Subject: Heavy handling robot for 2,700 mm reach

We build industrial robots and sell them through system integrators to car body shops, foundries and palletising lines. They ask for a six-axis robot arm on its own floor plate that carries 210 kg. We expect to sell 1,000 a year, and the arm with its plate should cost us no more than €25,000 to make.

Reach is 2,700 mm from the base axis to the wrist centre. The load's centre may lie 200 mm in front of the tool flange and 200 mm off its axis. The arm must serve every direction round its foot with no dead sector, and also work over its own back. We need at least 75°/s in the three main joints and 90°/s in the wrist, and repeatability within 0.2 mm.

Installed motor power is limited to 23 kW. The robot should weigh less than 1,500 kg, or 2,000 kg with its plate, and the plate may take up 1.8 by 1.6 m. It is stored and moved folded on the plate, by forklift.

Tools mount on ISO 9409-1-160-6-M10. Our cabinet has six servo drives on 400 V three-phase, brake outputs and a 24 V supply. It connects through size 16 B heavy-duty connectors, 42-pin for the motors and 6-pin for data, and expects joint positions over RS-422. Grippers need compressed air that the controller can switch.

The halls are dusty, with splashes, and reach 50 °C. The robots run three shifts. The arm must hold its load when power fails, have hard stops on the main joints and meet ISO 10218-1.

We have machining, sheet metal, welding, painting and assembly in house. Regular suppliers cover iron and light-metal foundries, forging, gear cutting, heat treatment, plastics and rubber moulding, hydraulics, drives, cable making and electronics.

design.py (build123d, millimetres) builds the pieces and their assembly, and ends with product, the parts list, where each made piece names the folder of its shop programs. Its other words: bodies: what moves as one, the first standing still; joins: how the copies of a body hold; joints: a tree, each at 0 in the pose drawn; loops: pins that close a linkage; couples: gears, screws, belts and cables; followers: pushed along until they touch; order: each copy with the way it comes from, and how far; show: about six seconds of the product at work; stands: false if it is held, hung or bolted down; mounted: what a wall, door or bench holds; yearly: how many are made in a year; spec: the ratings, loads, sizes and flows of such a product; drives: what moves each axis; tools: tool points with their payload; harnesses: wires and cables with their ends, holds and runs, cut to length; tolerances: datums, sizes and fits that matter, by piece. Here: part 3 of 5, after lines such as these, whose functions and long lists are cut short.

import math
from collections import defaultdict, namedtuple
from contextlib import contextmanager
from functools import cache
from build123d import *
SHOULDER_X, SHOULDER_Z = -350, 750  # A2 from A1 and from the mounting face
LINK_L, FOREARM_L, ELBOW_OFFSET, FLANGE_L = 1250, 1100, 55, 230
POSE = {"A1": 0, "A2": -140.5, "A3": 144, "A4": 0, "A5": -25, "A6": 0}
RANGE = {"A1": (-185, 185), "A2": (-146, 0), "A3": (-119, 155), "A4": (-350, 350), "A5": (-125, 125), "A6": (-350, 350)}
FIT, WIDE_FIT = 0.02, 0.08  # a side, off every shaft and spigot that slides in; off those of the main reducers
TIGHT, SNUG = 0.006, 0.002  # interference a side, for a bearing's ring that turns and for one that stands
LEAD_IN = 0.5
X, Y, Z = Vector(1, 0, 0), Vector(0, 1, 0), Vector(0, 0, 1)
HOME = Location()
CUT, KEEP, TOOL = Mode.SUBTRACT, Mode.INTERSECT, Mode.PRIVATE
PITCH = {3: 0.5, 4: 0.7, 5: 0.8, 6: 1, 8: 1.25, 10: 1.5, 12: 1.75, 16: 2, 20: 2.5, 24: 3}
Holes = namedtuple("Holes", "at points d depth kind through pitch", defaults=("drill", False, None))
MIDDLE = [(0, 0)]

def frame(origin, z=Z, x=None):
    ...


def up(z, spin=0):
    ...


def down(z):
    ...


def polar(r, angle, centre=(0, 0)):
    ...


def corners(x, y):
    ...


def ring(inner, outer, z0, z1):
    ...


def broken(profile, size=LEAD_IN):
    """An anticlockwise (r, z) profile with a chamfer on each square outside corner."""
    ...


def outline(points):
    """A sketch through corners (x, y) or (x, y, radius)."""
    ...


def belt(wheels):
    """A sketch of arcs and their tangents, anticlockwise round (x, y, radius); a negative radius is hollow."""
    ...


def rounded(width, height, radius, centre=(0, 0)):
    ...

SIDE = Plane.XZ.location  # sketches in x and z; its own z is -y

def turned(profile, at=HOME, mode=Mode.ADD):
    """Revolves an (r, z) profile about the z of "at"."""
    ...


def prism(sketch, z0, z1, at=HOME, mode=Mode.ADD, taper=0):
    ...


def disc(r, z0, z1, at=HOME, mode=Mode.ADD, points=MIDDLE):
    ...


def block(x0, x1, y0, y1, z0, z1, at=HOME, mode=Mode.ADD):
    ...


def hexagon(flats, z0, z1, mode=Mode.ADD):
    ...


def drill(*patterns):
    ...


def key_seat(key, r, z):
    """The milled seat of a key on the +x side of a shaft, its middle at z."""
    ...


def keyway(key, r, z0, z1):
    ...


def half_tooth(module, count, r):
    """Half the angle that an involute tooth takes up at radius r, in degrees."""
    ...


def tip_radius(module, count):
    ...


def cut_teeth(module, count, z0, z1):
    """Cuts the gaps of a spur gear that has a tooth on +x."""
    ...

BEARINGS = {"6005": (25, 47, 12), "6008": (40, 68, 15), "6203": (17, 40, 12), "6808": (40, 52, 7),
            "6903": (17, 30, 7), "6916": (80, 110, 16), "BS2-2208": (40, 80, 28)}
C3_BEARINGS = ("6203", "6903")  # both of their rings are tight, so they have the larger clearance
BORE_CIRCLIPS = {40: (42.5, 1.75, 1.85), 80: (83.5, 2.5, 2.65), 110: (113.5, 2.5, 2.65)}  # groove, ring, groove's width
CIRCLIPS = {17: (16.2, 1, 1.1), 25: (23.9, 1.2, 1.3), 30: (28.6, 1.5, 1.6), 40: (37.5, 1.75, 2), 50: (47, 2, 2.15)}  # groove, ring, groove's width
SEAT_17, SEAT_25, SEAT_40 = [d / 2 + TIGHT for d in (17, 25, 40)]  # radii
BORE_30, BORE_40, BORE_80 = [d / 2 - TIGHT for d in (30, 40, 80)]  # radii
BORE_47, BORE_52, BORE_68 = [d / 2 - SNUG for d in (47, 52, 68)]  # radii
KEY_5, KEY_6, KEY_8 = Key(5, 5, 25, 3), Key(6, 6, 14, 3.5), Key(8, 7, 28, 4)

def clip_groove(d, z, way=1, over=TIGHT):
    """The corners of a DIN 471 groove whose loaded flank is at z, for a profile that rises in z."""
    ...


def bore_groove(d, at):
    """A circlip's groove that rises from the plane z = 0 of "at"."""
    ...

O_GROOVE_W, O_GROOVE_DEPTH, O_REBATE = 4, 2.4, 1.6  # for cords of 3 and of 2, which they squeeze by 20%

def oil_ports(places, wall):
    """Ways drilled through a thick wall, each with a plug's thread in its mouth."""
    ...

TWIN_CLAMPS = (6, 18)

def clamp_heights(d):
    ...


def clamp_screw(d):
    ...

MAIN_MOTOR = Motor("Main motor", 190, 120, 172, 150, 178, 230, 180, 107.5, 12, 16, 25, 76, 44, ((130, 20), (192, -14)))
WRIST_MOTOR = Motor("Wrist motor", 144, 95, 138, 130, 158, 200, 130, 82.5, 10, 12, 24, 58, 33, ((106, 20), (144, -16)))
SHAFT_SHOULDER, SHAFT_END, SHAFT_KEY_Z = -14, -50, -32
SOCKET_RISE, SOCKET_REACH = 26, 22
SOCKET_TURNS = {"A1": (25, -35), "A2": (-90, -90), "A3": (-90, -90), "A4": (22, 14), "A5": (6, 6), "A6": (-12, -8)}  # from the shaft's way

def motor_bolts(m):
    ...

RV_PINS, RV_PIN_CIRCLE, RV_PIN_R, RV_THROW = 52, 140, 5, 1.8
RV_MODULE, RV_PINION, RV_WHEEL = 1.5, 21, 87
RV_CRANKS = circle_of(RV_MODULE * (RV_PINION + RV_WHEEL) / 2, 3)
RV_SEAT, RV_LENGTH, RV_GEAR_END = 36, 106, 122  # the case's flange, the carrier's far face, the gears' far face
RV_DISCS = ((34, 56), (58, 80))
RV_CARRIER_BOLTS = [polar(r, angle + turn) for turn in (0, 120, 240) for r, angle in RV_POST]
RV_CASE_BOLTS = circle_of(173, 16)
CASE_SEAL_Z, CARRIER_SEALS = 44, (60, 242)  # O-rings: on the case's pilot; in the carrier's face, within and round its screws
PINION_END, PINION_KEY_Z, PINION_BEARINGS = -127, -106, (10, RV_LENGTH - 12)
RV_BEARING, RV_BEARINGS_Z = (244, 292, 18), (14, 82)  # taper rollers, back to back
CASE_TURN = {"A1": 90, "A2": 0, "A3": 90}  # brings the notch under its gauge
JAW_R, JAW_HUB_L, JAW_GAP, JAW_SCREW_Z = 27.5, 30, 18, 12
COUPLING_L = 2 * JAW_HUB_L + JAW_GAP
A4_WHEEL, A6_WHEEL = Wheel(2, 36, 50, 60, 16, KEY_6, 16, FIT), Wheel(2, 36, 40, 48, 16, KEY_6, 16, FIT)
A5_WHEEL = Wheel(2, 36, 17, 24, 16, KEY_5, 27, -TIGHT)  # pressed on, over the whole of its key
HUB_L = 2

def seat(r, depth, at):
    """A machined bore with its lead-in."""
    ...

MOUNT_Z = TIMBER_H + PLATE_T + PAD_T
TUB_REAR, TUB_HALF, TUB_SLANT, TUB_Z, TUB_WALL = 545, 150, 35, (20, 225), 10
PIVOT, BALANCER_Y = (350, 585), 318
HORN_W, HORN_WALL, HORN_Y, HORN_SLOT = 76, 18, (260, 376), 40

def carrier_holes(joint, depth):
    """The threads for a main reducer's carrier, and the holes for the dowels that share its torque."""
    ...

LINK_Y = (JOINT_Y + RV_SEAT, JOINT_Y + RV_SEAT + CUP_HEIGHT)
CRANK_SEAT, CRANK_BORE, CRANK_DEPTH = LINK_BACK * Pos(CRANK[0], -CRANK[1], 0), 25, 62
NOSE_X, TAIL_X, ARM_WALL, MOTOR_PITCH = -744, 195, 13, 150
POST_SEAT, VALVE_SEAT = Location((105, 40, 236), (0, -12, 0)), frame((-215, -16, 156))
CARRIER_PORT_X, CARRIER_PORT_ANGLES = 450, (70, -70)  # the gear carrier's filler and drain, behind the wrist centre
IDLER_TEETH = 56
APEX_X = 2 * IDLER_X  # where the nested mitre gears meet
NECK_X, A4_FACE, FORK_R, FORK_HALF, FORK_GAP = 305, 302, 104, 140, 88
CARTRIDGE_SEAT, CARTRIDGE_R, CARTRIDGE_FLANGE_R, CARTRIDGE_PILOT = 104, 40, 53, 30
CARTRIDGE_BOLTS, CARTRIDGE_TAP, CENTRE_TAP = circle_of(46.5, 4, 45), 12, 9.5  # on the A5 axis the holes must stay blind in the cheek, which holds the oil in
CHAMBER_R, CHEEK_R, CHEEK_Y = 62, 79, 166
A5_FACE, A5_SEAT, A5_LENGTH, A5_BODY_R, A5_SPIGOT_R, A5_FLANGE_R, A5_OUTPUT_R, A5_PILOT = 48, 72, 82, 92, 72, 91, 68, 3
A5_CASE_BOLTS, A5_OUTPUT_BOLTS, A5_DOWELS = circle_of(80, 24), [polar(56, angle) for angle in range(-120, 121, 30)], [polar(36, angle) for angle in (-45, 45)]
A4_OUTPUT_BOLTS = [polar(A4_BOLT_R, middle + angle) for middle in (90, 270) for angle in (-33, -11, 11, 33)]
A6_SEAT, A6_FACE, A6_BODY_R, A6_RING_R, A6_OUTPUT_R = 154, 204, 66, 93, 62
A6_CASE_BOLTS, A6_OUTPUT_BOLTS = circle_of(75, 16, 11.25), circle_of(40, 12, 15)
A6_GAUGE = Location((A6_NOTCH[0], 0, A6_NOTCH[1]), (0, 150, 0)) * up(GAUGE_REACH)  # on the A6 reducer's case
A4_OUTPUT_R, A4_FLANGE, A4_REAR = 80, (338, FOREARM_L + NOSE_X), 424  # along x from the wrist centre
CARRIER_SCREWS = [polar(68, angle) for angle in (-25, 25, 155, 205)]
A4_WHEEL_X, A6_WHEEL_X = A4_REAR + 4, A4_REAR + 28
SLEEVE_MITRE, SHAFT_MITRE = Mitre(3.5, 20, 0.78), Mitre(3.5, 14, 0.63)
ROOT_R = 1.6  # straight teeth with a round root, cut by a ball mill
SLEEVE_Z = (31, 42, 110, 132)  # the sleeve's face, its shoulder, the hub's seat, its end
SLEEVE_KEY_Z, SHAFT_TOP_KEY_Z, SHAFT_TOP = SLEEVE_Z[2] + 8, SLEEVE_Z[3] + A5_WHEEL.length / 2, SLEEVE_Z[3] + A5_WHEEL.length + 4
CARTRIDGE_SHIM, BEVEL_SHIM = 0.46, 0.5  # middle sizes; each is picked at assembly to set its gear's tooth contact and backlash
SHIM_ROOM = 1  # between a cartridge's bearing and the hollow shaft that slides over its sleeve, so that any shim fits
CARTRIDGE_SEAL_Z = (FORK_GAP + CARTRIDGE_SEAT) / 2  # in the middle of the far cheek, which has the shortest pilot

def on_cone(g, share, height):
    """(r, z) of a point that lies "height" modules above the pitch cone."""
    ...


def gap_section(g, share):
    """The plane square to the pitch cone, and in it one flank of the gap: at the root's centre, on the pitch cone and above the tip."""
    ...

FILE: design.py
def cut_mitre_teeth(g):
    sections = []
    for share in (g.toe - 0.03, 1.03):
        at, (root, pitch, tip) = gap_section(g, share)
        with BuildSketch() as gap:
            with BuildLine():
                for way in (1, -1):
                    ThreePointArc(*[(way * x, y) for x, y in (root, pitch, tip)])
                    ThreePointArc(*[(way * x, y) for x, y in [polar(ROOT_R, angle, (root[0] - ROOT_R, root[1])) for angle in (0, -45, -90)]])
                Line(*[(way * (root[0] - ROOT_R), root[1] - ROOT_R) for way in (1, -1)])
                Line(tip, (-tip[0], tip[1]))
            make_face()
        sections.append(at * gap.face())
    cutter = loft(sections, ruled=True, mode=Mode.PRIVATE)
    add([up(0, (k + 0.5) * 360 / g.teeth) * cutter for k in range(g.teeth)], mode=CUT)


def mitre_head(g, face, back):
    """The blank's corners from the front face over the tips to the back face."""
    return [(g.toe * g.module * g.teeth - face, face), on_cone(g, g.toe, 1), on_cone(g, 1, 1), (g.module * g.teeth - back, back)]


TIP_BREAK, SLEEVE_HEAD = 1.3, mitre_head(SLEEVE_MITRE, SLEEVE_Z[0], 40.5)  # the broken tips of the nested gears pass each other at assembly
SLEEVE_BEVEL = [(BORE_30, SLEEVE_Z[0]), *broken(SLEEVE_HEAD[:3], TIP_BREAK), SLEEVE_HEAD[3], (24, 40.5), (24, SLEEVE_Z[1]), (SEAT_40, SLEEVE_Z[1]), *clip_groove(40, SLEEVE_Z[2] + A6_WHEEL.width),
                (SEAT_40, SLEEVE_Z[3] - LEAD_IN), (SEAT_40 - LEAD_IN, SLEEVE_Z[3]), (BORE_30, SLEEVE_Z[3]), (BORE_30, SLEEVE_Z[3] - 7), (12.5, SLEEVE_Z[3] - 7),
                (12.5, SLEEVE_Z[0] + 7), (BORE_30, SLEEVE_Z[0] + 7)]
SHAFT_SHANK = [(10.5, SLEEVE_Z[0] - 1.5), (10.5, SLEEVE_Z[0] - BEVEL_SHIM), (SEAT_17, SLEEVE_Z[0] - BEVEL_SHIM), *clip_groove(17, SLEEVE_Z[3] + A5_WHEEL.length), (SEAT_17, SHAFT_TOP - LEAD_IN), (8, SHAFT_TOP), (0, SHAFT_TOP)]
SHAFT_NOSE = on_cone(SHAFT_MITRE, 0.78, 1)
SHAFT_BEVEL = [(0, SHAFT_NOSE[1]), *broken([SHAFT_NOSE, *mitre_head(SHAFT_MITRE, SHAFT_NOSE[1], SLEEVE_Z[0] - 1.5)[2:]], TIP_BREAK), *SHAFT_SHANK]
CENTRE_END, CENTRE_KEY_Z = -A5_FACE - 36, -A5_FACE - 20
CENTRE_SHAFT = [(0, CENTRE_END), (8, CENTRE_END), (SEAT_17, CENTRE_END + LEAD_IN), *clip_groove(17, SLEEVE_Z[0], -1), *SHAFT_SHANK[3:]]
CARTRIDGE = broken([(BORE_68, SLEEVE_Z[1]), (CARTRIDGE_R - FIT, SLEEVE_Z[1]), (CARTRIDGE_R - FIT, CARTRIDGE_SEAT + CARTRIDGE_SHIM), (CARTRIDGE_FLANGE_R, CARTRIDGE_SEAT + CARTRIDGE_SHIM), (CARTRIDGE_FLANGE_R, SLEEVE_Z[2]),
                    (BORE_68, SLEEVE_Z[2]), (BORE_68, SLEEVE_Z[2] - 15), (31, SLEEVE_Z[2] - 15), (31, SLEEVE_Z[1] + 15), (BORE_68, SLEEVE_Z[1] + 15)])
CARTRIDGE[4:4] = ring(CARTRIDGE_R - FIT, CARTRIDGE_R - O_GROOVE_DEPTH, CARTRIDGE_SEAL_Z - O_GROOVE_W / 2, CARTRIDGE_SEAL_Z + O_GROOVE_W / 2)
CARTRIDGE_HOLES = Holes(up(SLEEVE_Z[2]), CARTRIDGE_BOLTS, 6.6, SLEEVE_Z[2] - CARTRIDGE_SEAT, "drill", True)


def make_sleeve_bevel():
    with BuildPart() as gear:
        turned(SLEEVE_BEVEL)
        cut_mitre_teeth(SLEEVE_MITRE)
        key_seat(KEY_6, 20, SLEEVE_KEY_Z)
    return gear.part


def make_shaft_bevel():
    with BuildPart() as gear:
        turned(SHAFT_BEVEL)
        cut_mitre_teeth(SHAFT_MITRE)
        key_seat(KEY_5, 8.5, SHAFT_TOP_KEY_Z)
    return gear.part


def make_centre_shaft():
    with BuildPart() as shaft:
        turned(CENTRE_SHAFT)
        for z in (CENTRE_KEY_Z, SHAFT_TOP_KEY_Z):
            key_seat(KEY_5, 8.5, z)
    return shaft.part


def make_bevel_cartridge():
    with BuildPart() as cartridge:
        turned(CARTRIDGE)
        drill(CARTRIDGE_HOLES)
    return cartridge.part


def make_cartridge_shim():
    with BuildPart() as shim:
        turned(ring(CARTRIDGE_R + 0.5, CARTRIDGE_FLANGE_R, 0, CARTRIDGE_SHIM))
        disc(CARTRIDGE_HOLES.d / 2, 0, CARTRIDGE_SHIM, mode=CUT, points=CARTRIDGE_BOLTS)
    return shim.part


IDLER_W, IDLER_Y = 14, (SLEEVE_Z[2] + HUB_L, SLEEVE_Z[3] + HUB_L)
IDLER_HUB_R, IDLER_L = 26, 19  # the hub takes a DIN 472 circlip, which holds the bearing against the lip
IDLER = broken([(17.5, 0), (tip_radius(2, IDLER_TEETH), 0), (tip_radius(2, IDLER_TEETH), IDLER_W), (IDLER_HUB_R, IDLER_W), (IDLER_HUB_R, IDLER_L), (BORE_40, IDLER_L), (BORE_40, 2), (17.5, 2)])

IDLER_PIN = [(0, FORK_GAP + 1), (7.025, FORK_GAP + 1), (8.025, FORK_GAP + 2), (8.025, CARTRIDGE_SEAT), (11.5, CARTRIDGE_SEAT), (11.5, IDLER_Y[0] + 2), (8.5 + SNUG, IDLER_Y[0] + 2),
             *clip_groove(17, IDLER_Y[1] + IDLER_W, over=SNUG), (8.5 + SNUG, 153), (7.99, 153.5), (7.99, CHEEK_Y + 6), (7, CHEEK_Y + 7), (0, CHEEK_Y + 7)]  # held at both ends
IDLER_SPACER = broken(ring(8.6, 11.5, IDLER_Y[0] + IDLER_W, IDLER_Y[1] + 2), 0.3)


def make_idler():
    with BuildPart() as idler:
        turned(IDLER)
        bore_groove(BEARINGS["6203"][1], up(IDLER_W))
        cut_teeth(A6_WHEEL.module, IDLER_TEETH, 0, IDLER_W)
    return idler.part


def make_idler_pin():
    with BuildPart() as pin:
        turned(IDLER_PIN)
    return pin.part


def make_idler_spacer():
    with BuildPart() as spacer:
        turned(IDLER_SPACER)
    return spacer.part


# ---------------------------------------------------------------- wrist input gearing and drive shafts; z is the distance behind the wrist centre
WRIST_PINION_TEETH = 20
PINION_OFFSET = A4_WHEEL.module * (A4_WHEEL.teeth + WRIST_PINION_TEETH) / 2
PINION_PLACES = {"A4": (0, PINION_OFFSET), "A5": (0, 0), "A6": (0, -PINION_OFFSET)}
OUTER_PINIONS = [PINION_PLACES["A4"], PINION_PLACES["A6"]]
CARRIER_R, CARRIER_ROOM, CARRIER_FLOOR, CARRIER_END = 83, A4_REAR + 47, A4_REAR + 49, A4_REAR + 132
# Each shaft runs in two 6203 bearings, which a shoulder and a circlip draw against the two ends of a land; a lip seal follows.
FRONT_BEARING, REAR_BEARING, STUB_SEAL = {"A4": CARRIER_FLOOR, "A5": CARRIER_FLOOR + 10, "A6": CARRIER_FLOOR}, CARRIER_FLOOR + 60, (17, 40, 7)
CARRIER_BLANK, CARRIER_PILOT_R, CARRIER_LAND_R, CARRIER_GRIP = broken(ring(0, CARRIER_R, A4_REAR, CARRIER_END)), 41, 17.5, 68
CARRIER_HOLES = [Holes(up(CARRIER_END), CARRIER_SCREWS, 12, CARRIER_END - A4_REAR - CARRIER_GRIP, "spot"), Holes(down(A4_REAR), CARRIER_SCREWS, 6.6, CARRIER_GRIP, "drill", True)]
CARRIER_PORTS = [up(CARRIER_PORT_X, angle) * frame((CARRIER_R - 0.5, 0, 0), X) for angle in CARRIER_PORT_ANGLES]
SPLINE_MODULE, SPLINE_TEETH, SPLINE_Z = 1, 14, (CARRIER_END + 16, CARRIER_END + 46)  # a cardan shaft's slip yoke rides on it, greased
SPLINE_R = tip_radius(SPLINE_MODULE, SPLINE_TEETH)
STUB = [*clip_groove(17, REAR_BEARING + 12), (SEAT_17, CARRIER_END + 1), (SPLINE_R, CARRIER_END + 3), *ring(SPLINE_R, SPLINE_R - 2.3, CARRIER_END + 5, SPLINE_Z[0]),
        (SPLINE_R, SPLINE_Z[1] - 1), (SPLINE_R - 1, SPLINE_Z[1]), (0, SPLINE_Z[1])]
TUBE_MOUTH, TUBE_END = APEX_X + SLEEVE_Z[2] + SHIM_ROOM, CARRIER_FLOOR + 7
QUILL_NOSE, QUILL_START = APEX_X + SLEEVE_Z[3] + 1, APEX_X + SHAFT_TOP + 1
QUILL_KEY_Z, QUILL_SHOULDER = QUILL_START + 15, QUILL_START + 30
A6_TUBE = [(20 + WIDE_FIT + LEAD_IN, TUBE_MOUTH), (24, TUBE_MOUTH), (26, TUBE_MOUTH + 2), (26, 323), (SEAT_40, 323), *clip_groove(40, A6_WHEEL_X, -1), *clip_groove(40, A6_WHEEL_X + A6_WHEEL.width),
           (SEAT_40, TUBE_END - LEAD_IN), (SEAT_40 - LEAD_IN, TUBE_END), (14, TUBE_END), (14, QUILL_SHOULDER + 4), (15, QUILL_SHOULDER + 4), (15, 318), (20 + WIDE_FIT, 318), (20 + WIDE_FIT, TUBE_MOUTH + LEAD_IN)]
TUBE_SLOT_END, TUBE_KEY_Z = TUBE_MOUTH + 14, A6_WHEEL_X + 8
QUILL_SLEEVE = broken([(8.5 + FIT, QUILL_NOSE), (12, QUILL_NOSE), (14, QUILL_NOSE + 2), (14, QUILL_SHOULDER), (8.5 + FIT, QUILL_SHOULDER)])
QUILL_SEAT = 8.5 + FIT + 2 * TIGHT  # the sleeve is pressed on
A5_QUILL = [(0, QUILL_START), (8, QUILL_START), (QUILL_SEAT, QUILL_START + LEAD_IN), (QUILL_SEAT, QUILL_SHOULDER), (11, QUILL_SHOULDER), (11, FRONT_BEARING["A5"]), (SEAT_17, FRONT_BEARING["A5"]), *STUB]


def make_gear_carrier():
    with BuildPart() as carrier:
        turned(CARRIER_BLANK)
        disc(CARRIER_PILOT_R, A4_REAR, CARRIER_ROOM, mode=CUT)
        disc(24, A4_REAR, CARRIER_ROOM, mode=CUT, points=OUTER_PINIONS)
        disc(BORE_52, CARRIER_ROOM, TUBE_END, mode=CUT)
        disc(24, TUBE_END, TUBE_END + 1, mode=CUT)
        for axis, centre in PINION_PLACES.items():
            turned([(0, CARRIER_ROOM), (BORE_40, CARRIER_ROOM), *ring(BORE_40, CARRIER_LAND_R, FRONT_BEARING[axis] + 12, REAR_BEARING), (BORE_40, CARRIER_END), (0, CARRIER_END)], Pos(*centre), CUT)
        drill(*CARRIER_HOLES, *oil_ports(CARRIER_PORTS, 30))
    return carrier.part


def wrist_pinion_profile(wheel_x):
    z0, z1, tip = wheel_x + HUB_L, wheel_x + A4_WHEEL.width, tip_radius(A4_WHEEL.module, WRIST_PINION_TEETH)
    return broken([(0, z0), (tip, z0), (tip, z1), (11, z1), (11, CARRIER_FLOOR), (0, CARRIER_FLOOR)])[:-1] + [(SEAT_17, CARRIER_FLOOR), *STUB]


def make_wrist_pinion(wheel_x):
    with BuildPart() as pinion:
        turned(wrist_pinion_profile(wheel_x))
        cut_teeth(A4_WHEEL.module, WRIST_PINION_TEETH, wheel_x + HUB_L, wheel_x + A4_WHEEL.width)
        cut_teeth(SPLINE_MODULE, SPLINE_TEETH, *SPLINE_Z)
    return pinion.part


def make_a6_tube():
    with BuildPart() as tube:
        turned(A6_TUBE)
        key_seat(KEY_6, 20, TUBE_KEY_Z)
        prism(belt([(TUBE_MOUTH - 5, 0, KEY_6.w / 2), (TUBE_SLOT_END, 0, KEY_6.w / 2)]), 18, 27, frame((0, 0, 0), X, Z), CUT)
    return tube.part


def make_a5_quill():
    with BuildPart() as quill:
        turned(A5_QUILL)
        key_seat(KEY_5, 8.5, QUILL_KEY_Z)
        cut_teeth(SPLINE_MODULE, SPLINE_TEETH, *SPLINE_Z)
    return quill.part


def make_quill_sleeve():
    with BuildPart() as sleeve:
        turned(QUILL_SLEEVE)
        keyway(KEY_5, 8.5, APEX_X, A4_REAR)
    return sleeve.part


# Three like cardan shafts (bought), whose crosses turn in sealed needle bearings. Both joints of a slanted shaft bend alike, by under 9 degrees, so that it runs evenly.
# A cross is drawn as one with the tube, and its eyes in the yoke are drawn long to let it rock
YOKE_R, CROSS_R, TRUNNION_R, FORK_DEPTH, TUBE_D, TUBE_WALL = 20, 16, 4.5, 17, 25, 2
SLIP_HUB, MOTOR_HUB, PLUNGE = 34, SHAFT_SHOULDER - SHAFT_END + 1, 10  # the last: from a slanted shaft's slip yoke to the spline's inner end
CROSS_FRONT = SPLINE_Z[0] + PLUNGE + SLIP_HUB + FORK_DEPTH
CROSS_REAR = FOREARM_L + TAIL_X + SHAFT_SHOULDER - MOTOR_HUB - FORK_DEPTH
SHAFT_SPAN = math.hypot(CROSS_REAR - CROSS_FRONT, MOTOR_PITCH - PINION_OFFSET)
YOKE_SCREW_Z = 15


def fork(at, hub):
    """A hub with two ears, on +y and -y, which reach up to a cross at the origin of "at"."""
    with BuildPart() as yoke:
        for y0, y1 in ((12, YOKE_R), (-YOKE_R, -12)):
            prism(outline([(-9, -FORK_DEPTH), (9, -FORK_DEPTH), (9, 12, 8), (-9, 12, 8)]), y0, y1, SIDE)
        disc(YOKE_R, -FORK_DEPTH - hub, -FORK_DEPTH)
        disc(YOKE_R, -FORK_DEPTH - hub, 12, mode=KEEP)
    return at * yoke.part


def yoke_blank(hub):
    with BuildPart() as yoke:
        add(fork(up(hub + FORK_DEPTH), hub))
        prism(belt([(0, hub + FORK_DEPTH + z, TRUNNION_R + 0.1) for z in (-3.2, 3.2)]), -YOKE_R, YOKE_R, SIDE, CUT)
        with Locations(up(hub + FORK_DEPTH)):
            Sphere(CROSS_R + 0.05, mode=CUT)
    return yoke.part


def make_slip_yoke():
    flanks = [(r, way * (half_tooth(SPLINE_MODULE, SPLINE_TEETH, r) + 0.7)) for way in (-1, 1) for r in (SPLINE_R - 1.8, SPLINE_R - 1.1, SPLINE_R - 0.5, SPLINE_R + 0.1)[::-way]]
    with BuildPart() as yoke:
        add(yoke_blank(SLIP_HUB))
        prism(outline([polar(r, angle + 360 * k / SPLINE_TEETH) for k in range(SPLINE_TEETH) for r, angle in flanks]), 0, SLIP_HUB - 1, mode=CUT)
    return yoke.part


def make_motor_yoke():
    with BuildPart() as yoke:
        add(yoke_blank(MOTOR_HUB))
        disc(WRIST_MOTOR.shaft / 2 + FIT, 0, MOTOR_HUB, mode=CUT)
        keyway(KEY_8, WRIST_MOTOR.shaft / 2, 0, MOTOR_HUB)
        disc(3, 0, YOKE_R, frame((0, 0, YOKE_SCREW_Z), -X), CUT)
    return yoke.part


def make_cardan_shaft():
    with BuildPart() as shaft:
        turned(ring(TUBE_D / 2 - TUBE_WALL, TUBE_D / 2, FORK_DEPTH + 8, SHAFT_SPAN - FORK_DEPTH - 8))
        for end in (down(0), up(SHAFT_SPAN)):
            add(fork(end * up(0, 90), 10))
            with Locations(end * up(0, 45)):
                Sphere(CROSS_R)
            for way in (X, Y):
                disc(TRUNNION_R, 1 - YOKE_R, YOKE_R - 1, end * frame((0, 0, 0), way))
    return shaft.part


# ---------------------------------------------------------------- counterbalance; z runs from the rear pivot to the rod's eye, x is up
BORE_R, BARREL_OUT_R, ROD_R, ROD_L, PISTON_L = 30, 38, 18, 324, 40
EYE_REACH, EYE_W = 50, 20  # the rear rod end's centre from the cap; its ball's width
CRANK_BEARING = BEARINGS["BS2-2208"]
ROD_EYE_R, ROD_EYE_REACH, ROD_EYE_W, ROD_STUD, ROD_SINK = 54, 72, 40, 28, 14  # the last two: how far its stud enters the eye, and the rod the piston
CAP_R, CAP_Z, HEAD_Z, HEAD_W, HEAD_H, TUBE_SINK = 60, (EYE_REACH, 80), (385, 445), 96, 250, 5
TIE_RODS, ACCUMULATORS, GALLERY_Z = corners(34, 34), [(100, 0), (-100, 0)], 408
CYLINDER_CAP = broken([(0, CAP_Z[0]), (CAP_R, CAP_Z[0]), (CAP_R, CAP_Z[1]), (BORE_R - 0.1, CAP_Z[1]), (BORE_R - 0.1, CAP_Z[1] + 4), (0, CAP_Z[1] + 4)], 1)
CAP_HOLES = [Holes(down(CAP_Z[0]), MIDDLE, 24, CAP_Z[1] + 4 - CAP_Z[0], "tap", True, 2), Holes(down(CAP_Z[0]), TIE_RODS, 11, CAP_Z[1] - CAP_Z[0], "drill", True),
             Holes(down(CAP_Z[0]), [(-22, 0)], 4, CAP_Z[1] + 4 - CAP_Z[0], "drill", True)]  # the last vents the room behind the piston
REST_TAP = Holes(frame((CAP_R, 0, CAP_Z[0] + 12), X), MIDDLE, 12, 17, "tap")  # for a post with a pad, on which the cover's band rests
PISTON_R, SEAL_LEAD = BORE_R - 0.2, (1.1, 4)  # the piston rides on two guide rings; seals meet a ramp of 15 degrees
PISTON_SEAL, GUIDE_RINGS = ring(PISTON_R, 25, 19, 26), [ring(PISTON_R, BORE_R - 1.55, z, z + 4) for z in (8, 32)]
PISTON = [(13, 0), (PISTON_R - 1, 0), (PISTON_R, 1), *GUIDE_RINGS[0], *PISTON_SEAL, *GUIDE_RINGS[1], (PISTON_R, PISTON_L - 1), (PISTON_R - 1, PISTON_L),
          (ROD_R + 0.8, PISTON_L), (ROD_R + FIT, PISTON_L - 3), (ROD_R + FIT, PISTON_L - ROD_SINK), (8.5, PISTON_L - ROD_SINK), (8.5, 16), (13, 16)]
CYLINDER_END = HEAD_Z[0] + TUBE_SINK
CYLINDER_TUBE = [(BORE_R + SEAL_LEAD[0], CAP_Z[1]), (BARREL_OUT_R, CAP_Z[1]), (BARREL_OUT_R, CYLINDER_END), (BORE_R + SEAL_LEAD[0], CYLINDER_END),
                 (BORE_R, CYLINDER_END - SEAL_LEAD[1]), (BORE_R, CAP_Z[1] + SEAL_LEAD[1])]
ROD_GROOVE = ring(ROD_R, ROD_R - O_REBATE, -8.2, -5.6)  # a closed groove, inside the piston's bore
PISTON_ROD = [(0, -ROD_SINK), (ROD_R - SEAL_LEAD[0], -ROD_SINK), (ROD_R, SEAL_LEAD[1] - ROD_SINK), *ROD_GROOVE, (ROD_R, ROD_L - SEAL_LEAD[1]), (ROD_R - SEAL_LEAD[0], ROD_L), (0, ROD_L)]
ROD_TAPS = [Holes(down(-ROD_SINK), MIDDLE, 16, 34, "tap"), Holes(up(ROD_L), MIDDLE, 24, ROD_STUD + 2, "tap", False, 2)]
ROD_EYE = [(0, 0, ROD_EYE_R), (12, ROD_EYE_REACH - 10, 10), (-12, ROD_EYE_REACH - 10, 10)]
ROD_EYE_TAP = Holes(frame((0, ROD_EYE_REACH, 0), Y), MIDDLE, 24, ROD_EYE_REACH - 36, "tap", True, 2)
WIPER = (36, 44, 5)
GLAND_R, GLAND_Z = 26, (413, 434)  # pressed in from the oil side, against the head's front lip
GLAND_LIP_R, ROD_SEAL_R, ROD_SEAL_Z = ROD_R + 0.5, 23, (415, 423)  # the rod seal's closed groove is ISO 5597, 36 x 46 x 8
GLAND = broken([(GLAND_LIP_R, GLAND_Z[0]), (GLAND_R + 0.03, GLAND_Z[0]), (GLAND_R + 0.03, GLAND_Z[1] - O_REBATE), (23.5, GLAND_Z[1] - O_REBATE), (23.5, GLAND_Z[1]),
                (ROD_R + 0.06, GLAND_Z[1]), (ROD_R + 0.06, ROD_SEAL_Z[1]), (GLAND_LIP_R, ROD_SEAL_Z[1])], 0.3)
DRUM_SCREWS = [(60, -34), (60, 34), (112, -34), (112, 34)]
GAUGE_PORT = (-75, 0)
HEAD_ENDS = [frame((way * HEAD_H / 2, 0, GALLERY_Z), X * way) for way in (1, -1)]
HEAD_REAR_HOLES = [Holes(down(HEAD_Z[0]), TIE_RODS, 10, 24, "tap"), Holes(down(HEAD_Z[0]), ACCUMULATORS, 18, 14.5, "tap", False, 1.5),
                   Holes(down(HEAD_Z[0]), ACCUMULATORS, 6, GALLERY_Z - HEAD_Z[0])]
HEAD_JIG_HOLES = [*[Holes(at, MIDDLE, 12, 15, "tap", False, 1.5) for at in HEAD_ENDS], *[Holes(at, MIDDLE, 10, HEAD_H / 2 - GLAND_R + 2, "drill", True) for at in HEAD_ENDS],
                  Holes(up(HEAD_Z[1]), DRUM_SCREWS, 6, 12, "tap"), Holes(up(HEAD_Z[1]), [GAUGE_PORT], 12, 15, "tap", False, 1.5), Holes(up(HEAD_Z[1]), [GAUGE_PORT], 5, HEAD_Z[1] - GALLERY_Z)]
CRANK_PIN_TOP = BALANCER_Y - LINK_Y[1] + CRANK_BEARING[2] / 2
CRANK_SHOULDER, CRANK_FILLET = CRANK_PIN_TOP - CRANK_BEARING[2], 1
CRANK_PIN = [(0, 2 - CRANK_DEPTH), (CRANK_BORE - 1.5, 2 - CRANK_DEPTH), (CRANK_BORE + 0.04, 3.5 - CRANK_DEPTH), (CRANK_BORE + 0.04, 0), (31, 0), (31, 10), (24, CRANK_SHOULDER),
             (20 - FIT, CRANK_SHOULDER, CRANK_FILLET), *clip_groove(40, CRANK_PIN_TOP, over=-FIT), (20 - FIT, CRANK_PIN_TOP + 5), (19, CRANK_PIN_TOP + 6), (0, CRANK_PIN_TOP + 6)]
HORN_PLAY = 1.5  # a side, between the horn's cast faces and the circlips and spacers
PIVOT_L = HORN_Y[1] - HORN_Y[0] + 2 * HORN_PLAY
PIVOT_PIN = [(0, -PIVOT_L - 5), (11.5, -PIVOT_L - 5), (12.5 - FIT, -PIVOT_L - 4), *clip_groove(25, -PIVOT_L, -1, -FIT), *clip_groove(25, 0, 1, -FIT), (12.5 - FIT, 4), (11.5, 5), (0, 5)]
PIVOT_SPACER = broken(ring(12.6, 15.5, 0, (HORN_SLOT - EYE_W) / 2 - HORN_PLAY), 0.3)


def make_cylinder_cap():
    with BuildPart() as cap:
        turned(CYLINDER_CAP)
        drill(*CAP_HOLES, REST_TAP)
    return cap.part


def make_cylinder_tube():
    with BuildPart() as tube:
        turned(CYLINDER_TUBE)
    return tube.part


HEAD_STEPS = [(BARREL_OUT_R + 0.1, TUBE_SINK), (35, TUBE_SINK + O_REBATE), (GLAND_R, GLAND_Z[1] - HEAD_Z[0]), (ROD_R + 1, HEAD_Z[1] - HEAD_Z[0])]  # radius, depth


def make_cylinder_head():
    with BuildPart() as head:
        prism(rounded(HEAD_H, HEAD_W, 0), *HEAD_Z)
        for r, depth in HEAD_STEPS:
            disc(r, HEAD_Z[0], HEAD_Z[0] + depth, mode=CUT)
        disc(WIPER[1] / 2, HEAD_Z[1] - WIPER[2], HEAD_Z[1], mode=CUT)
        drill(*HEAD_REAR_HOLES, *HEAD_JIG_HOLES)
    return head.part


def make_gland():
    with BuildPart() as gland:
        turned(GLAND)
        turned(ring(ROD_R, ROD_SEAL_R, *ROD_SEAL_Z), mode=CUT)
    return gland.part


def make_piston():
    with BuildPart() as piston:
        turned(PISTON)
    return piston.part


def make_piston_seal():  # free: its lips, toward the oil, stand into the bore and the groove
    (_, z0), (r, _), (_, z1), _ = PISTON_SEAL
    with BuildPart() as seal:
        turned([(r, z0), (BORE_R - 0.1, z0), (BORE_R + 0.35, z1 - 1), (BORE_R - 1.2, z1 - 0.5), ((r + BORE_R) / 2, z0 + 3.5), (r + 1.2, z1 - 0.5), (r - 0.3, z1 - 1)])
    return seal.part


def make_guide_ring():
    with BuildPart() as band:
        turned(ring(BORE_R - 1.55, BORE_R - 0.04, 0.05, 3.95))
        block(0, BORE_R, -1, 1, 0, 4, mode=CUT)
    return band.part


def make_piston_rod():
    with BuildPart() as rod:
        turned(PISTON_ROD)
        drill(*ROD_TAPS)
    return rod.part


def make_rod_eye():  # its bore lies along z, its neck along +y
    with BuildPart() as eye:
        prism(belt(ROD_EYE), -ROD_EYE_W / 2, ROD_EYE_W / 2)
        disc(BORE_80 - 4, -ROD_EYE_W / 2, 0, mode=CUT)
        seat(BORE_80, (ROD_EYE_W + CRANK_BEARING[2]) / 2, up(ROD_EYE_W / 2))
        bore_groove(CRANK_BEARING[1], up(CRANK_BEARING[2] / 2))
        drill(ROD_EYE_TAP)
    return eye.part


def make_crank_pin():
    with BuildPart() as pin:
        turned(CRANK_PIN)
    return pin.part


def make_pivot_pin():
    with BuildPart() as pin:
        turned(PIVOT_PIN)
    return pin.part


def make_pivot_spacer():
    with BuildPart() as spacer:
        turned(PIVOT_SPACER)
    return spacer.part


def make_rod_end():  # its shank points along +z, its bore along y
    with BuildPart() as eye:
        disc(32, -8.5, 8.5, SIDE)
        turned([(0, 24), (8, 24), (12, 34), (12, EYE_REACH + 32), (0, EYE_REACH + 32)])
        hexagon(30, EYE_REACH - 6, EYE_REACH)
        with Locations(SIDE):
            Sphere(17.8, mode=CUT)
    return eye.part


def make_rod_end_ball():
    with BuildPart() as ball:
        Sphere(17.75)
        turned(ring(12.5, 20, -EYE_W / 2, EYE_W / 2), mode=KEEP)
    return ball.part


def make_accumulator():
    with BuildPart() as vessel:
        turned([(4, -12), (9, -12), (9, 0), (15, 0), (15, 18), (53, 18, 36), (53, 188, 36), (10, 188), (10, 203), (0, 203), (0, 182), (47, 182, 30), (47, 24, 30), (4, 24)])
        hexagon(36, 2, 14)
        disc(4, 0, 20, mode=CUT)
    return vessel.part


def make_pressure_gauge():
    with BuildPart() as gauge:
        turned([(0, -12), (6, -12), (6, 10), (20, 10), (20, 32, 2), (0, 32)])
        hexagon(17, 0, 8)
    return gauge.part


DRUM_HALF, DRUM_SIDE, DRUM_TOP, DRUM_CORNER, DRUM_WALL = 168, 92, 66, 70, 4
DRUM_Z, DRUM_TAPER, DRUM_END_SHARE, DRUM_BAND = (-135, HEAD_Z[1] + DRUM_WALL), 42, 0.76, (48, 72)
DRUM_SLOT, DRUM_SLOT_END, DRUM_SLOT_X, DRUM_NOTCH, DRUM_BULGE = 150, -124, -125, 64, 5
HORN_ROOM_Y, HORN_ROOM_L, HORN_ROOM_X = (-146, 10), 176, -70


def drum_section(z, inset, share=1):
    with BuildSketch() as section:
        add(outline([(share * sx * x, share * sy * y, share * DRUM_CORNER) for sx, sy in corners(1, 1)
                     for x, y in [(DRUM_HALF, DRUM_TOP), (DRUM_SIDE, DRUM_HALF)][::sx * sy]]))
        if inset:
            offset(amount=-inset)
    return up(z) * section.sketch


def drum_body(wall=0):
    """The cover's outside, or the room within its wall."""
    with BuildPart() as drum:
        loft([drum_section(DRUM_Z[0] + wall, 0.4 * wall, DRUM_END_SHARE), drum_section(DRUM_Z[0] + DRUM_TAPER + 0.4 * wall, wall),
              drum_section(DRUM_BAND[0] - 10 + wall / 4, wall), drum_section(DRUM_BAND[0] + wall / 4, wall - DRUM_BULGE),
              drum_section(DRUM_BAND[1] - wall / 4, wall - DRUM_BULGE), drum_section(DRUM_BAND[1] + 10 - wall / 4, wall),
              drum_section(DRUM_Z[1] - 16 - 0.4 * wall, wall), drum_section(DRUM_Z[1] - wall, 16 + 0.4 * wall)], ruled=True)
    return drum.part


def make_balancer_cover():
    with BuildPart() as cover:
        add(drum_body())
        add(drum_body(DRUM_WALL), mode=CUT)
        prism(rounded(DRUM_SLOT, 700, 12, (0, DRUM_SLOT_END + 350)), -200, DRUM_SLOT_X, Plane.YZ.location, CUT)
        prism(outline([(*p, 12) for p in ring(*HORN_ROOM_Y, DRUM_SLOT_END, DRUM_SLOT_END + HORN_ROOM_L)]), -200, HORN_ROOM_X, Plane.YZ.location, CUT)  # room for the column's horn
        prism(outline([(-200, -DRUM_SLOT / 2), (DRUM_NOTCH / 2, -DRUM_SLOT / 2, 30), (DRUM_NOTCH / 2, DRUM_SLOT / 2, 30), (-200, DRUM_SLOT / 2)]), HEAD_Z[1] - 2, DRUM_Z[1], mode=CUT)
        disc(3.3, HEAD_Z[1] - 1, DRUM_Z[1], mode=CUT, points=DRUM_SCREWS)
    return cover.part


# ---------------------------------------------------------------- parts list
IRON, CAST_ALLOY, STEEL, GEAR_STEEL, SHAFT_STEEL = "ductile iron", "aluminium A356", "mild steel S235", "case-hardening steel 16MnCr5", "alloy steel 42CrMo4"
ORANGE, BLACK, GREY = "#d9742b paint", "#232528 paint", "#45484c paint"
MADE = [
    ("pine", "pine", "Timber bearer"),
    (STEEL, "#8a8d8c paint", "Floor plate, Foot pad"),
    (IRON, ORANGE, "Base, Column, Link arm"),
    (CAST_ALLOY, ORANGE, "Forearm, Wrist body, Swing housing"),
    (CAST_ALLOY, BLACK, "Connector housing, Junction box"),
    ("steel DC01", BLACK, "Near shroud, Far shroud, Cable guide, Rear cover, Outlet plate"),
    ("aluminium 5052-H32", BLACK, "Housing lid, Box lid, Board lid"),
    (STEEL, BLACK, "Valve bracket, Conduit post"),
    ("steel DC01", "steel", "Cartridge shim"),
    ("wear steel 450 HB", BLACK, "Stop lever"),
    ("aluminium 6061-T6", "#55585c paint", "Hand hole cover, Nose cover"),
    ("aluminium 6061-T6", ORANGE, "A5 cover, Gear cover"),
    ("aluminium 6061-T6", "aluminium", "Gear carrier"),
    ("rubber NBR", "black rubber", "Gear gasket, Housing gasket, Lid gasket, Seat gasket"),
    ("steel C45", "steel", "Tool flange, Bevel cartridge, Quill sleeve, Idler spacer, Pivot spacer, Piston"),
    (GEAR_STEEL, "steel", "Input pinion, Offset gear, A4 wheel, A5 wheel, A6 wheel, A4 pinion, A6 pinion, Idler, Sleeve bevel, Shaft bevel"),
    (SHAFT_STEEL, "steel", "Centre shaft, A5 quill, A6 tube, Idler pin, Crank pin, Pivot pin, Stop sleeve"),
    ("structural steel S355", BLACK, "Cylinder cap, Cylinder tube, Cylinder head, Rod eye"),
    ("hardened shaft steel", "chrome", "Piston rod"),
    ("phosphor bronze", "bronze", "Gland"),
    ("HDPE", "#1c1f26 plastic", "Balancer cover"),
    ("FR4", "green", "Resolver board"),
]
PIECES = {name: {"folder": name.lower().replace(" ", "_"), "material": material, "finish": finish} for material, finish, names in MADE for name in names.split(", ")}


def thread(male, d, start, end, pitch=None):
    return {"male": male, "d": d, "pitch": pitch or PITCH[d], "from": list(start), "to": list(end)}


def stud(d, z0, z1, pitch=None):
    return [thread(True, d, (0, 0, z0), (0, 0, z1), pitch)]


def tapped(d, points, z0, z1):
    return [thread(False, d, (*p, z0), (*p, z1)) for p in points]


def buy(piece, unit, material=None, finish=None, grams=None, **more):
    PIECES[piece] = {"bought": unit, **{k: v for k, v in dict(material=material, finish=finish, grams=grams).items() if v}, **more}
    return piece


PIECES["Conduit post"]["threads"] = stud(12, -4, -14)
PIECES["Cylinder cap"]["threads"] = [thread(False, REST_TAP.d, REST_TAP.at.position, (REST_TAP.at * up(-REST_TAP.depth)).position)]
PIECES["Cylinder head"]["threads"] = tapped(10, TIE_RODS, HEAD_Z[0], HEAD_Z[0] + 24)
PIECES["Forearm"]["threads"] = [thread(False, 12, POST_SEAT.position, (POST_SEAT * up(-17)).position)]
for motor, unit, masses in ((MAIN_MOTOR, "AC servo motor 400 V 5.3 kW, 27 N m and 16.7 A at standstill, 17 N m and 10.5 A at 3000 rpm, with shaft seal, 24 V holding brake and resolver", (6700, 700, 6900, 6100, 3400, 260)),
                            (WRIST_MOTOR, "AC servo motor 400 V 2.3 kW, 11 N m and 7.5 A at standstill, 7.3 N m and 5 A at 3000 rpm, with 24 V holding brake and resolver", (3700, 480, 3300, 3300, 1600, 260))):
    buy(f"{motor.name} housing", unit, "aluminium A380", BLACK, masses[0])
    buy(f"{motor.name} cap", unit, "aluminium A380", BLACK, masses[1])
    buy(f"{motor.name} stator", unit, "electrical steel M270-35A", "copper", masses[2])
    buy(f"{motor.name} rotor", unit, "steel C45", "steel", masses[3], threads=tapped(8, MIDDLE, SHAFT_END, SHAFT_END + 20))
    buy(f"{motor.name} brake", unit, STEEL, "zinc steel", masses[4])
    buy(f"{motor.name} resolver", unit, "electrical steel M270-35A", "brass", masses[5])
    buy(f"{motor.name} bearing", unit, "bearing steel 100Cr6", "steel", 200)
    buy(f"{motor.name} socket", unit, "zinc", GREY, 90)
RV_RATIO, RV_RATED = RV_PINS * RV_WHEEL / RV_PINION, 4900
for part, grams in (("case", 16600), ("carrier", 18600), ("disc A", 7000), ("disc B", 7000), ("crank", 2800), ("bearing", 2500)):
    buy(f"Main reducer {part}", f"two-stage cycloidal reducer {RV_RATIO:.1f}:1, {RV_RATED} N m, 12250 N m to start and stop, with taper roller main bearings for 16 kN m of tilt (40 at peak)",
        "bearing steel 100Cr6", ORANGE if part == "case" else "steel", grams)
buy("Main reducer input race", PIECES["Main reducer case"]["bought"], "bearing steel 100Cr6", "steel", 25)
buy("Main reducer input bearing", PIECES["Main reducer case"]["bought"], "bearing steel 100Cr6", "steel", 55)
buy("Main reducer seal", "rotary shaft seal 260 x 292 x 8, type A, fkm", "rubber FKM", "black rubber", 120)
PIECES["Main reducer case"]["threads"] = tapped(12, RV_CASE_BOLTS, RV_SEAT, 6)
WRIST_RATIO = {"A4": 100, "A5": 165, "A6": 55}
for axis, rated, bearings, masses in (("A4", 1600, "two crossed roller bearings for 3900 N m of tilt", (6400, 9100, 1600, 1500)),
                                      ("A5", 1460, "a crossed roller bearing", (5600, 7500, 280, 690)), ("A6", 900, "a crossed roller bearing", (5400, 3800, 650, 680))):
    for part, grams in zip(("case", "output", "input", "bearing"), masses):
        buy(f"{axis} reducer {part}", f"hollow cycloidal reducer {WRIST_RATIO[axis]}:1, {rated} N m, {2.5 * rated:.0f} N m to start and stop, sealed, with {bearings}", "bearing steel 100Cr6",
            ORANGE if (axis, part) in (("A4", "case"), ("A4", "output"), ("A5", "case")) else "blackened steel" if part == "case" else "steel", grams)
PIECES["A4 reducer case"]["threads"] = tapped(6, CARRIER_SCREWS, A4_REAR, A4_REAR - 13)
PIECES["A5 reducer case"]["threads"] = tapped(8, A5_CASE_BOLTS, A5_SEAT, A5_SEAT - 18)
PIECES["A6 reducer case"]["threads"] = [thread(False, 10, A6_GAUGE.position, (A6_GAUGE * up(-10)).position)]
PIECES["A4 reducer output"]["threads"] = tapped(12, A4_OUTPUT_BOLTS, A4_FACE, A4_FACE + 24)
PIECES["A6 reducer output"]["threads"] = tapped(10, A6_OUTPUT_BOLTS, A6_FACE, A6_FACE - 20)
buy("Pinion seal", "rotary shaft seal 25 x 47 x 7, type A, fkm", "rubber FKM", "black rubber", 16)
buy("Stub seal", "rotary shaft seal 17 x 40 x 7, type A, fkm", "rubber FKM", "black rubber", 12)
buy("Swing seal", "rotary shaft seal 80 x 100 x 10, type A, fkm", "rubber FKM", "black rubber", 45)
buy("Rod seal", "hydraulic rod seal 36 x 46 x 7, 400 bar", "TPU", "blue plastic", 5, flexible=True)
buy("Rod wiper", "hydraulic rod wiper 36 x 44 x 5, polyurethane, pressed in", "TPU", "blue plastic", 3, flexible=True)
buy("Piston seal", "hydraulic piston seal 50 x 60 x 7, polyurethane u-cup, 400 bar", "TPU", "blue plastic", 6, flexible=True)
buy("Guide ring", "slit piston guide ring 60 x 4 x 1.55, bronze-filled PTFE", "PTFE", "brown plastic", 3, flexible=True)
buy("Coupling hub", "jaw coupling hub, size 24, steel, bore 25 with keyway", "steel C45", "steel", 490, threads=[thread(False, 6, (-JAW_R, 0, JAW_SCREW_Z), (-12.5, 0, JAW_SCREW_Z))])
buy("Coupling spider", "backlash-free spider for a jaw coupling of size 24, 64 Shore D, 75 N m", "TPU", "green plastic", 20)
for part, grams in (("Slip yoke", 340), ("Cardan shaft", 1150), ("Motor yoke", 270)):
    buy(part, f"cardan shaft 40 x {SHAFT_SPAN:.0f} between crosses, sealed needle bearings greased for life, splined slip yoke, balanced for 4000 rpm, 30 N m", "steel C45", "blackened steel", grams)
PIECES["Motor yoke"]["threads"] = [thread(False, 6, (-YOKE_R, 0, YOKE_SCREW_Z), (-WRIST_MOTOR.shaft / 2, 0, YOKE_SCREW_Z))]
buy("Entry seal", "split rubber cable entry grommet for a 66 mm hole, IP65", "rubber NBR", "black rubber", 30, flexible=True)
buy("Oil pipe", "oil drain extension M10x1 x 135, with screw cap", STEEL, "zinc steel", 150, threads=stud(10, 0, -10, 1))
buy("Screw plug", "screw plug DIN908 M20x1.5, steel, hexagon socket 10, with sealing ring", STEEL, "blackened steel", 45, threads=stud(20, 0, -14, 1.5))
buy("Grommet", "slit rubber grommet for a 50 mm hole, bore 42", "rubber NBR", "black rubber", 10, flexible=True)
buy("Oil plug", "taper plug DIN 906 M10x1, steel, hexagon socket 5", STEEL, "zinc steel", 4, threads=stud(10, 0, -8, 1))
# The counterbalance's fittings each come with a sealing ring under their collar.
buy("Charging coupling", "self-closing hydraulic test coupling M12x1.5, 630 bar, with cap", STEEL, "zinc steel", 70, threads=stud(12, 0, -12, 1.5))
buy("Bursting disc", "bursting disc plug M12x1.5, 330 bar", "brass C360", "brass", 15, threads=stud(12, 0, -12, 1.5))
buy("Pressure gauge", "back entry pressure gauge 40 mm, 400 bar, M12x1.5", "stainless steel 304", "steel", 110, threads=stud(12, 0, -12, 1.5))
buy("Accumulator", "diaphragm accumulator 1 l, 330 bar, nitrogen, M18x1.5", STEEL, BLACK, 3450, threads=stud(18, 0, -12, 1.5))
buy("Rod end", "heavy rod end, bore 25, male M24x2, sealed and lined with PTFE fabric, 72 kN", "steel C45", "zinc steel", 560, threads=stud(24, EYE_REACH, EYE_REACH + 32, 2))
buy("Rod stud", "stud M24x2 x 56, steel 10.9", SHAFT_STEEL, "blackened steel", 180, threads=stud(24, -ROD_STUD, ROD_STUD, 2))
buy("Rod end ball", PIECES["Rod end"]["bought"], "bearing steel 100Cr6", "steel", 65)
buy("Buffer", "crash buffer 40 x 60, aluminium crush tube in a polyurethane jacket, 110 kN over 40 mm, stud M8", "TPU", "black rubber", 130, threads=stud(8, 0, -12))
buy("Flat buffer", "polyurethane stop pad 20 x 6, stud M6", "TPU", "black rubber", 5, threads=stud(6, 0, -7))
buy("Gauge cartridge", "zeroing gauge cartridge M10 with sprung pin and cap", "stainless steel 303", "steel", 38, threads=stud(10, 0, -10))
buy("Power plug", "M23 power plug, 6 pins, 28 A, with screen clamp", "zinc", "nickel", 130)
buy("Signal plug", "M17 signal plug, 9 pins", "zinc", "nickel", 70)
buy("Panel socket", "heavy-duty bulkhead housing 16 B, EMC, with modular insert", "aluminium A380", "#9a9d9c paint", 320)
buy("Cabinet plug", "heavy-duty hood 16 B, EMC, side entry, with modular insert", "aluminium A380", "#9a9d9c paint", 420)
buy("Air union", "bulkhead push-in union 10 to 6 mm, M16x1.5, with pressure regulator and gauge", "brass C360", "nickel", 160, threads=stud(16, 0, -TUB_WALL, 1.5))
buy("Valve socket", "M12 panel socket, 4 pins, M16x1.5", "brass C360", "nickel", 30, threads=stud(16, 0, -TUB_WALL, 1.5))
buy("Valve body", "5/2 solenoid valve 24 V 2 W, with push-in fittings", "aluminium 6061-T6", "aluminium", 190)
buy("Valve coil", PIECES["Valve body"]["bought"], "PA6-GF30", "black plastic", 90)
buy("Locating pin", "ISO2338 20x60")
buy("Flatted pin", "hardened dowel pin 20 m6 x 60, flatted on two sides", "bearing steel 100Cr6", "steel", 125)
buy("Dowel 12", "slotted spring pin ISO 8752 12 x 40, heavy duty, 104.1 kN", "spring steel", "blackened steel", 22)
buy("Dowel 6", "ISO2338 6x20")
buy("Bevel shim", "shim ring 17 x 24 x 0.5, steel, DIN 988", "spring steel", "steel", 1)
buy("Washer M12", "hardened washer 13 x 24 x 3, 300 HV", "steel C45", "blackened steel", 8)
buy("Washer M16", "wide washer DIN 9021 17 x 50 x 3", STEEL, "zinc steel", 41)
buy("Washer M24", "ISO7089 M24")
buy("End washer", "shaft end washer 8.4 x 30 x 3", STEEL, "zinc steel", 15)
buy("Tie rod", "ROD M10x365 10.9")
buy("Nut M10", "ISO4032 M10")
buy("Set screw", "ISO4026 M6x8")

# ---------------------------------------------------------------- putting it together
# All gears run in oil. Anaerobic sealant closes the faces under the A1 motor, the gear carrier and the three wrist reducers.
PLACES, BODIES = defaultdict(list), defaultdict(list)
JOINS, JOINTS, COUPLES, LOOPS, FOLLOWERS, BENCHES = [], [], [], [], [], [[]]
MOTORS, CLAMPS = {}, {}


def direction(at, way=Z):
    return list((at * Pos(way)).position - at.position)


def point(at, *xyz):
    return list((at * Pos(*xyz)).position)


def copies(piece, shape):
    return [at * shape for at in PLACES[piece]]


def place(piece, at, body):
    PLACES[piece].append(at)
    BODIES[body].append(name := f"{piece}-{len(PLACES[piece])}")
    return name

def step(names, at, way=Z, travel=80):
    """The next step of the order: the copies come from that side of "at", or along several moves."""
    BENCHES[-1].append({"put": names, "path": [direction(at, move) for move in way]} if isinstance(way, list) else {"put": names, "from": direction(at, way), "travel": travel})


def put(piece, at, body, way=Z, travel=80, to=None, by="press"):
    step([name := place(piece, at, body)], at, way, travel)
    if to:
        JOINS.append([name, to, by])
    return name


@contextmanager
def aside(name, at, way=Z, travel=200):
    """A group that is built on a bench and then fitted as one."""
    BENCHES.append([])
    yield
    BENCHES[-2].append({"group": name, "steps": BENCHES[-1]})
    BENCHES.pop()
    step(["@" + name], at, way, travel)


def screws(d, length, at, points, body, travel=None):
    """Cap screws. These, and all other bolts, set screws, studs and plain nuts but the earth screws, go in with threadlocker."""
    piece = buy(f"Screw M{d}x{length}", f"ISO4762 M{d}x{length} 12.9", finish="blackened steel")
    step(names := [place(piece, at * Pos(x, y, 0), body) for x, y in points], at, Z, travel or length + 5)
    return names


def key(size, shaft_at, r, z, body, shaft, way=Z):
    piece = buy(f"Key {size.w}", f"parallel key DIN6885 A {size.w} x {size.h} x {size.length}, steel C45", "steel C45", "steel")
    return put(piece, shaft_at * frame((r - size.depth, 0, z), X, Z), body, way, 10, shaft)  # tapped into a seat of its own width, and shut in by the hub


def o_ring(bore, cord, at, body, way, to=None):
    return put(buy(f"O-ring {bore}x{cord}", f"ORING {bore}x{cord}", "rubber NBR", "black rubber"), at, body, way, 160, to, "snap")


def circlip(d, at, body, shaft, travel=20):
    piece = buy(f"Circlip {d}", f"shaft circlip DIN 471 {d} x {CIRCLIPS[d][1]}", "spring steel", "blackened steel", flexible=True)
    return put(piece, at, body, Z, travel, shaft, "snap")


def bore_circlip(d, at, body, housing):
    put(buy(f"Bore circlip {d}", f"bore circlip {d} x {BORE_CIRCLIPS[d][1]}, groove {BORE_CIRCLIPS[d][0]}", "spring steel", "blackened steel", flexible=True), at, body, Z, 20, housing, "snap")


def dowels(holes, link, body, casting):
    for p in holes.points:
        put(f"Dowel {holes.d}", link * holes.at * Pos(*p, -holes.depth), body, Z, 40, casting)


def oil_plugs(link, places, body, travel=30):
    for at in places:
        put("Oil plug", link * at, body, Z, travel)


def bearing(size, at, housing, fixed, turning, way=Z, travel=60):
    """Presses a rolling bearing into its housing, and gives the name of its inner ring."""
    kind = "spherical roller" if size.startswith("BS2") else "ball"
    unit = f"BEARING {size}" if size == "6005" else "sealed {} bearing {}{} ({} x {} x {})".format(kind, size, " C3" * (size in C3_BEARINGS), *BEARINGS[size])
    outer, inner = [place(buy(f"Bearing {size} {race}", unit, "bearing steel 100Cr6", "steel"), at, body) for race, body in (("outer", fixed), ("inner", turning))]
    step([outer, inner], at, way, travel)
    JOINS.append([outer, housing, "press"])
    return inner


def pressed_on(shaft, *rings):
    JOINS.extend([race, shaft, "press"] for race in rings)


def hinge(name, on, at, way=Z, moves=None, **more):
    JOINTS.append({"name": name, "type": "hinge", "on": on, "moves": moves or name, "at": list(at.position), "axis": direction(at, way), **more})


def robot_axis(name, on, moves, at, way):
    hinge(name, on, at, way, moves, range=[end - POSE[name] for end in RANGE[name]], after={other: 0 for other in POSE if other != name})


def couple(follows, drive, ratio, *between, **more):
    COUPLES.append({"follows": follows, "drive": drive, "ratio": ratio, "between": between, **more})


def keyed_across(first, second, at):
    """A key that joins two coaxial shafts across a wrist axis, so that turning this axis drags the gear train behind it."""
    LOOPS.append({"between": [first, second], "at": point(at, 20, 0, 0), "axis": direction(at)})


def meshed(teeth, phase, other, bearing_angle):
    """The angle at which a gear meshes with one at "phase", seen from which it lies at "bearing_angle"."""
    return bearing_angle + 180 - (180 - teeth * (bearing_angle - phase)) / other


def fit_clamps(clamps, link, body):
    for name, (at, d) in clamps.items():
        kind = "twin hose clamp" if d in TWIN_CLAMPS else "conduit clamp"
        clamp = put(buy(f"Conduit clamp {d}", f"hinged {kind} {d} mm, PA6", "PA6", "black plastic"), link * at, body, Z, 30)
        for k, z in enumerate(clamp_heights(d)):
            CLAMPS[name + " 2" * k] = {"by": clamp, "at": point(link * at, 0, 0, z), "along": direction(link * at, X)}
        screws(6, 16, link * at * up(8), clamp_screw(d), body)


@contextmanager
def fit_motor(axis, m, at, body, spin=0, way=Z):
    """Keys the motor's shaft, lets the caller fit its gear or coupling, and bolts it on."""
    shaft, turning = at * up(0, spin), f"{axis} rotor"
    sockets = [at * frame((m.body / 2, y, z), X, -Z) * up(0, turn) for (z, y), turn in zip(m.sockets, SOCKET_TURNS[axis])]
    with aside(f"{axis} motor", at, way, 300):
        parts = [place(f"{m.name} {part}", at, body) for part in ("housing", "stator", "cap", "brake", "resolver")]
        parts += [place(f"{m.name} bearing", at * up(z), body) for z in (4, m.body_l - 62)]
        mouths = [place(f"{m.name} socket", socket, body) for socket in sockets]
        step([*parts, *mouths, rotor := place(f"{m.name} rotor", shaft, turning)], at)
        key(KEY_8, shaft, m.shaft / 2, SHAFT_KEY_Z, turning, rotor)
        yield shaft, turning
    screws(m.bolt, 5 * round((m.foot + 18) / 5), at * up(m.foot), motor_bolts(m), body)
    hinge(turning, body, at)
    MOTORS[axis] = {"by": [parts[1], rotor], "body": body, "at": at, "sockets": [(name, socket * frame((SOCKET_REACH, 0, SOCKET_RISE), X)) for name, socket in zip(mouths, sockets)]}


def fit_main_reducer(axis, at, case_at, carrier, case, sign, pinion_body):
    """Fits the pinion and bolts the carrier on. sign: which way the case turns about z as the axis moves. Gives the pinion and its place."""
    case_at, casting, screw = case_at * up(0, CASE_TURN[axis]), *(("Forearm-1", 140) if axis == "A3" else ("Column-1", 130))  # over two diameters of thread in aluminium
    dowels(carrier_holes(HOME, 0)[1], at, carrier, casting)
    throw = RV_PINS * (at.inverse() * case_at).orientation.Z
    pinion_at = at * up(0, -throw * RV_WHEEL / RV_PINION)
    with aside(f"{axis} reducer", at, Z, 260):
        housing = place("Main reducer case", case_at, case)
        unit = [housing, held := place("Main reducer carrier", at, carrier), *[place("Main reducer bearing", at * up(z), case) for z in RV_BEARINGS_Z]]
        discs = [place(f"Main reducer disc {k}", at * Pos(*polar(way * RV_THROW, throw)), f"{axis} disc {k}") for k, way in zip("AB", (1, -1))]
        cranks = [place("Main reducer crank", at * Pos(*p) * up(0, throw), f"{axis} crank {k}") for k, p in enumerate(RV_CRANKS, 1)]
        races = [place(f"Main reducer input {part}", at * up(PINION_BEARINGS[1]), body) for part, body in (("bearing", carrier), ("race", pinion_body))]
        step(unit + discs + cranks + races, at)
        put("Main reducer seal", at * up(6), case, -Z, 30, housing)
        rings = [races[1], bearing("6005", at * up(PINION_BEARINGS[0]), held, carrier, pinion_body, -Z)]
        pressed_on(pinion := put("Input pinion", pinion_at, pinion_body, Z, 260), *rings)
        circlip(25, at * down(PINION_BEARINGS[0]), pinion_body, pinion, 150)
        put("Pinion seal", at, carrier, -Z, 150, held)
        o_ring(315, 3, at * up(CASE_SEAL_Z), case, Z, housing)
        for bore in CARRIER_SEALS:
            o_ring(bore, 3, at * up(O_GROOVE_DEPTH / 2), carrier, -Z)
        if axis != "A1":
            key(KEY_8, pinion_at, 12.5, PINION_KEY_Z, pinion_body, pinion)
    screws(16, screw, at * up(RV_LENGTH), RV_CARRIER_BOLTS, carrier)
    for k, p in enumerate(RV_CRANKS, 1):
        hinge(f"{axis} crank {k}", carrier, at * Pos(*p, 60))
    for k, way, wheel in zip("AB", (1, -1), discs):
        hinge(f"{axis} disc {k}", f"{axis} crank 1", at * Pos(*polar(way * RV_THROW, throw, RV_CRANKS[0]), sum(RV_DISCS[way < 0]) / 2))
        couple(f"{axis} disc {k}", axis, -sign * RV_PINS, wheel, housing, unit=True)
    for k, crank in enumerate(cranks, 1):
        couple(f"{axis} crank {k}", f"{axis} disc A", -1, crank, discs[0], unit=True)
    couple(pinion_body, f"{axis} crank 1", RV_WHEEL / RV_PINION, pinion, cranks[0])
    return pinion, pinion_at


def fit_coaxial_motor(axis, at, body, pinion_at):
    spin = Vector(direction(at, X)).get_signed_angle(Vector(direction(pinion_at, X)), Vector(direction(at)))
    near = at * up(0, spin) * down(SHAFT_SHOULDER)
    far, screw = near * down(COUPLING_L), frame((-12.5 - 8, 0, JAW_SCREW_Z), -X)
    hub = put("Coupling hub", far, turning := f"{axis} rotor", Z, 300)
    put("Set screw", far * screw, turning, [Z * 20, Vector(direction(screw.inverse())) * 300])
    put("Coupling spider", near, turning, -Z, 300, hub)
    with fit_motor(axis, MAIN_MOTOR, at, body, spin):
        put("Coupling hub", near, turning)
        put("Set screw", near * screw, turning, Z, 20)


def fit_cartridge(name, axis, body, sleeve_body, spin, shaft=None, shaft_body=None, shaft_spin=0):
    """A sleeve bevel in its two bearings, and the shaft that runs inside it."""
    sleeve_at, shaft_at, inside = axis * up(0, spin), axis * up(0, shaft_spin), None
    put("Cartridge shim", axis * up(CARTRIDGE_SEAT), body)
    with aside(f"{name} cartridge", axis, Z, 300):
        housing = put("Bevel cartridge", axis, body)
        o_ring(75, 3, axis * up(CARTRIDGE_SEAL_Z), body, -Z, housing)
        rings = [bearing("6008", axis * up(z), housing, body, sleeve_body, way) for z, way in ((SLEEVE_Z[1], -Z), (SLEEVE_Z[2] - 15, Z))]
        pressed_on(sleeve := put("Sleeve bevel", sleeve_at, sleeve_body, -Z, 120), *rings)
        key(KEY_6, sleeve_at, 20, SLEEVE_KEY_Z, sleeve_body, sleeve)
        if shaft:
            rings = [bearing("6903", axis * up(z), sleeve, sleeve_body, shaft_body, way) for z, way in ((SLEEVE_Z[0], -Z), (SLEEVE_Z[3] - 7, Z))]
            if shaft == "Shaft bevel":
                put("Bevel shim", axis * down(SLEEVE_Z[0]), shaft_body)
            pressed_on(inside := put(shaft, shaft_at, shaft_body, -Z, 150), *rings)
            key(KEY_5, shaft_at, 8.5, SHAFT_TOP_KEY_Z, shaft_body, inside)
        if shaft == "Centre shaft":
            circlip(17, shaft_at * down(SLEEVE_Z[0]), shaft_body, inside, 160)
            key(KEY_5, shaft_at, 8.5, CENTRE_KEY_Z, shaft_body, inside)
    screws(6, 14 if name == "centre" else 16, axis * up(SLEEVE_Z[2]), CARTRIDGE_BOLTS, body)
    return sleeve, inside


ROBOT = up(MOUNT_Z)
COLUMN = ROBOT * up(0, POSE["A1"])
LINK = COLUMN * Location((SHOULDER_X, 0, SHOULDER_Z), (0, -180 - POSE["A2"], 0))
FOREARM = LINK * Location((LINK_L, 0, 0), (0, 180 - POSE["A3"], 0)) * up(-ELBOW_OFFSET)
WRIST = FOREARM * Pos(-FOREARM_L, 0, 0)
SWING = WRIST * Rot(0, -POSE["A5"], 0)
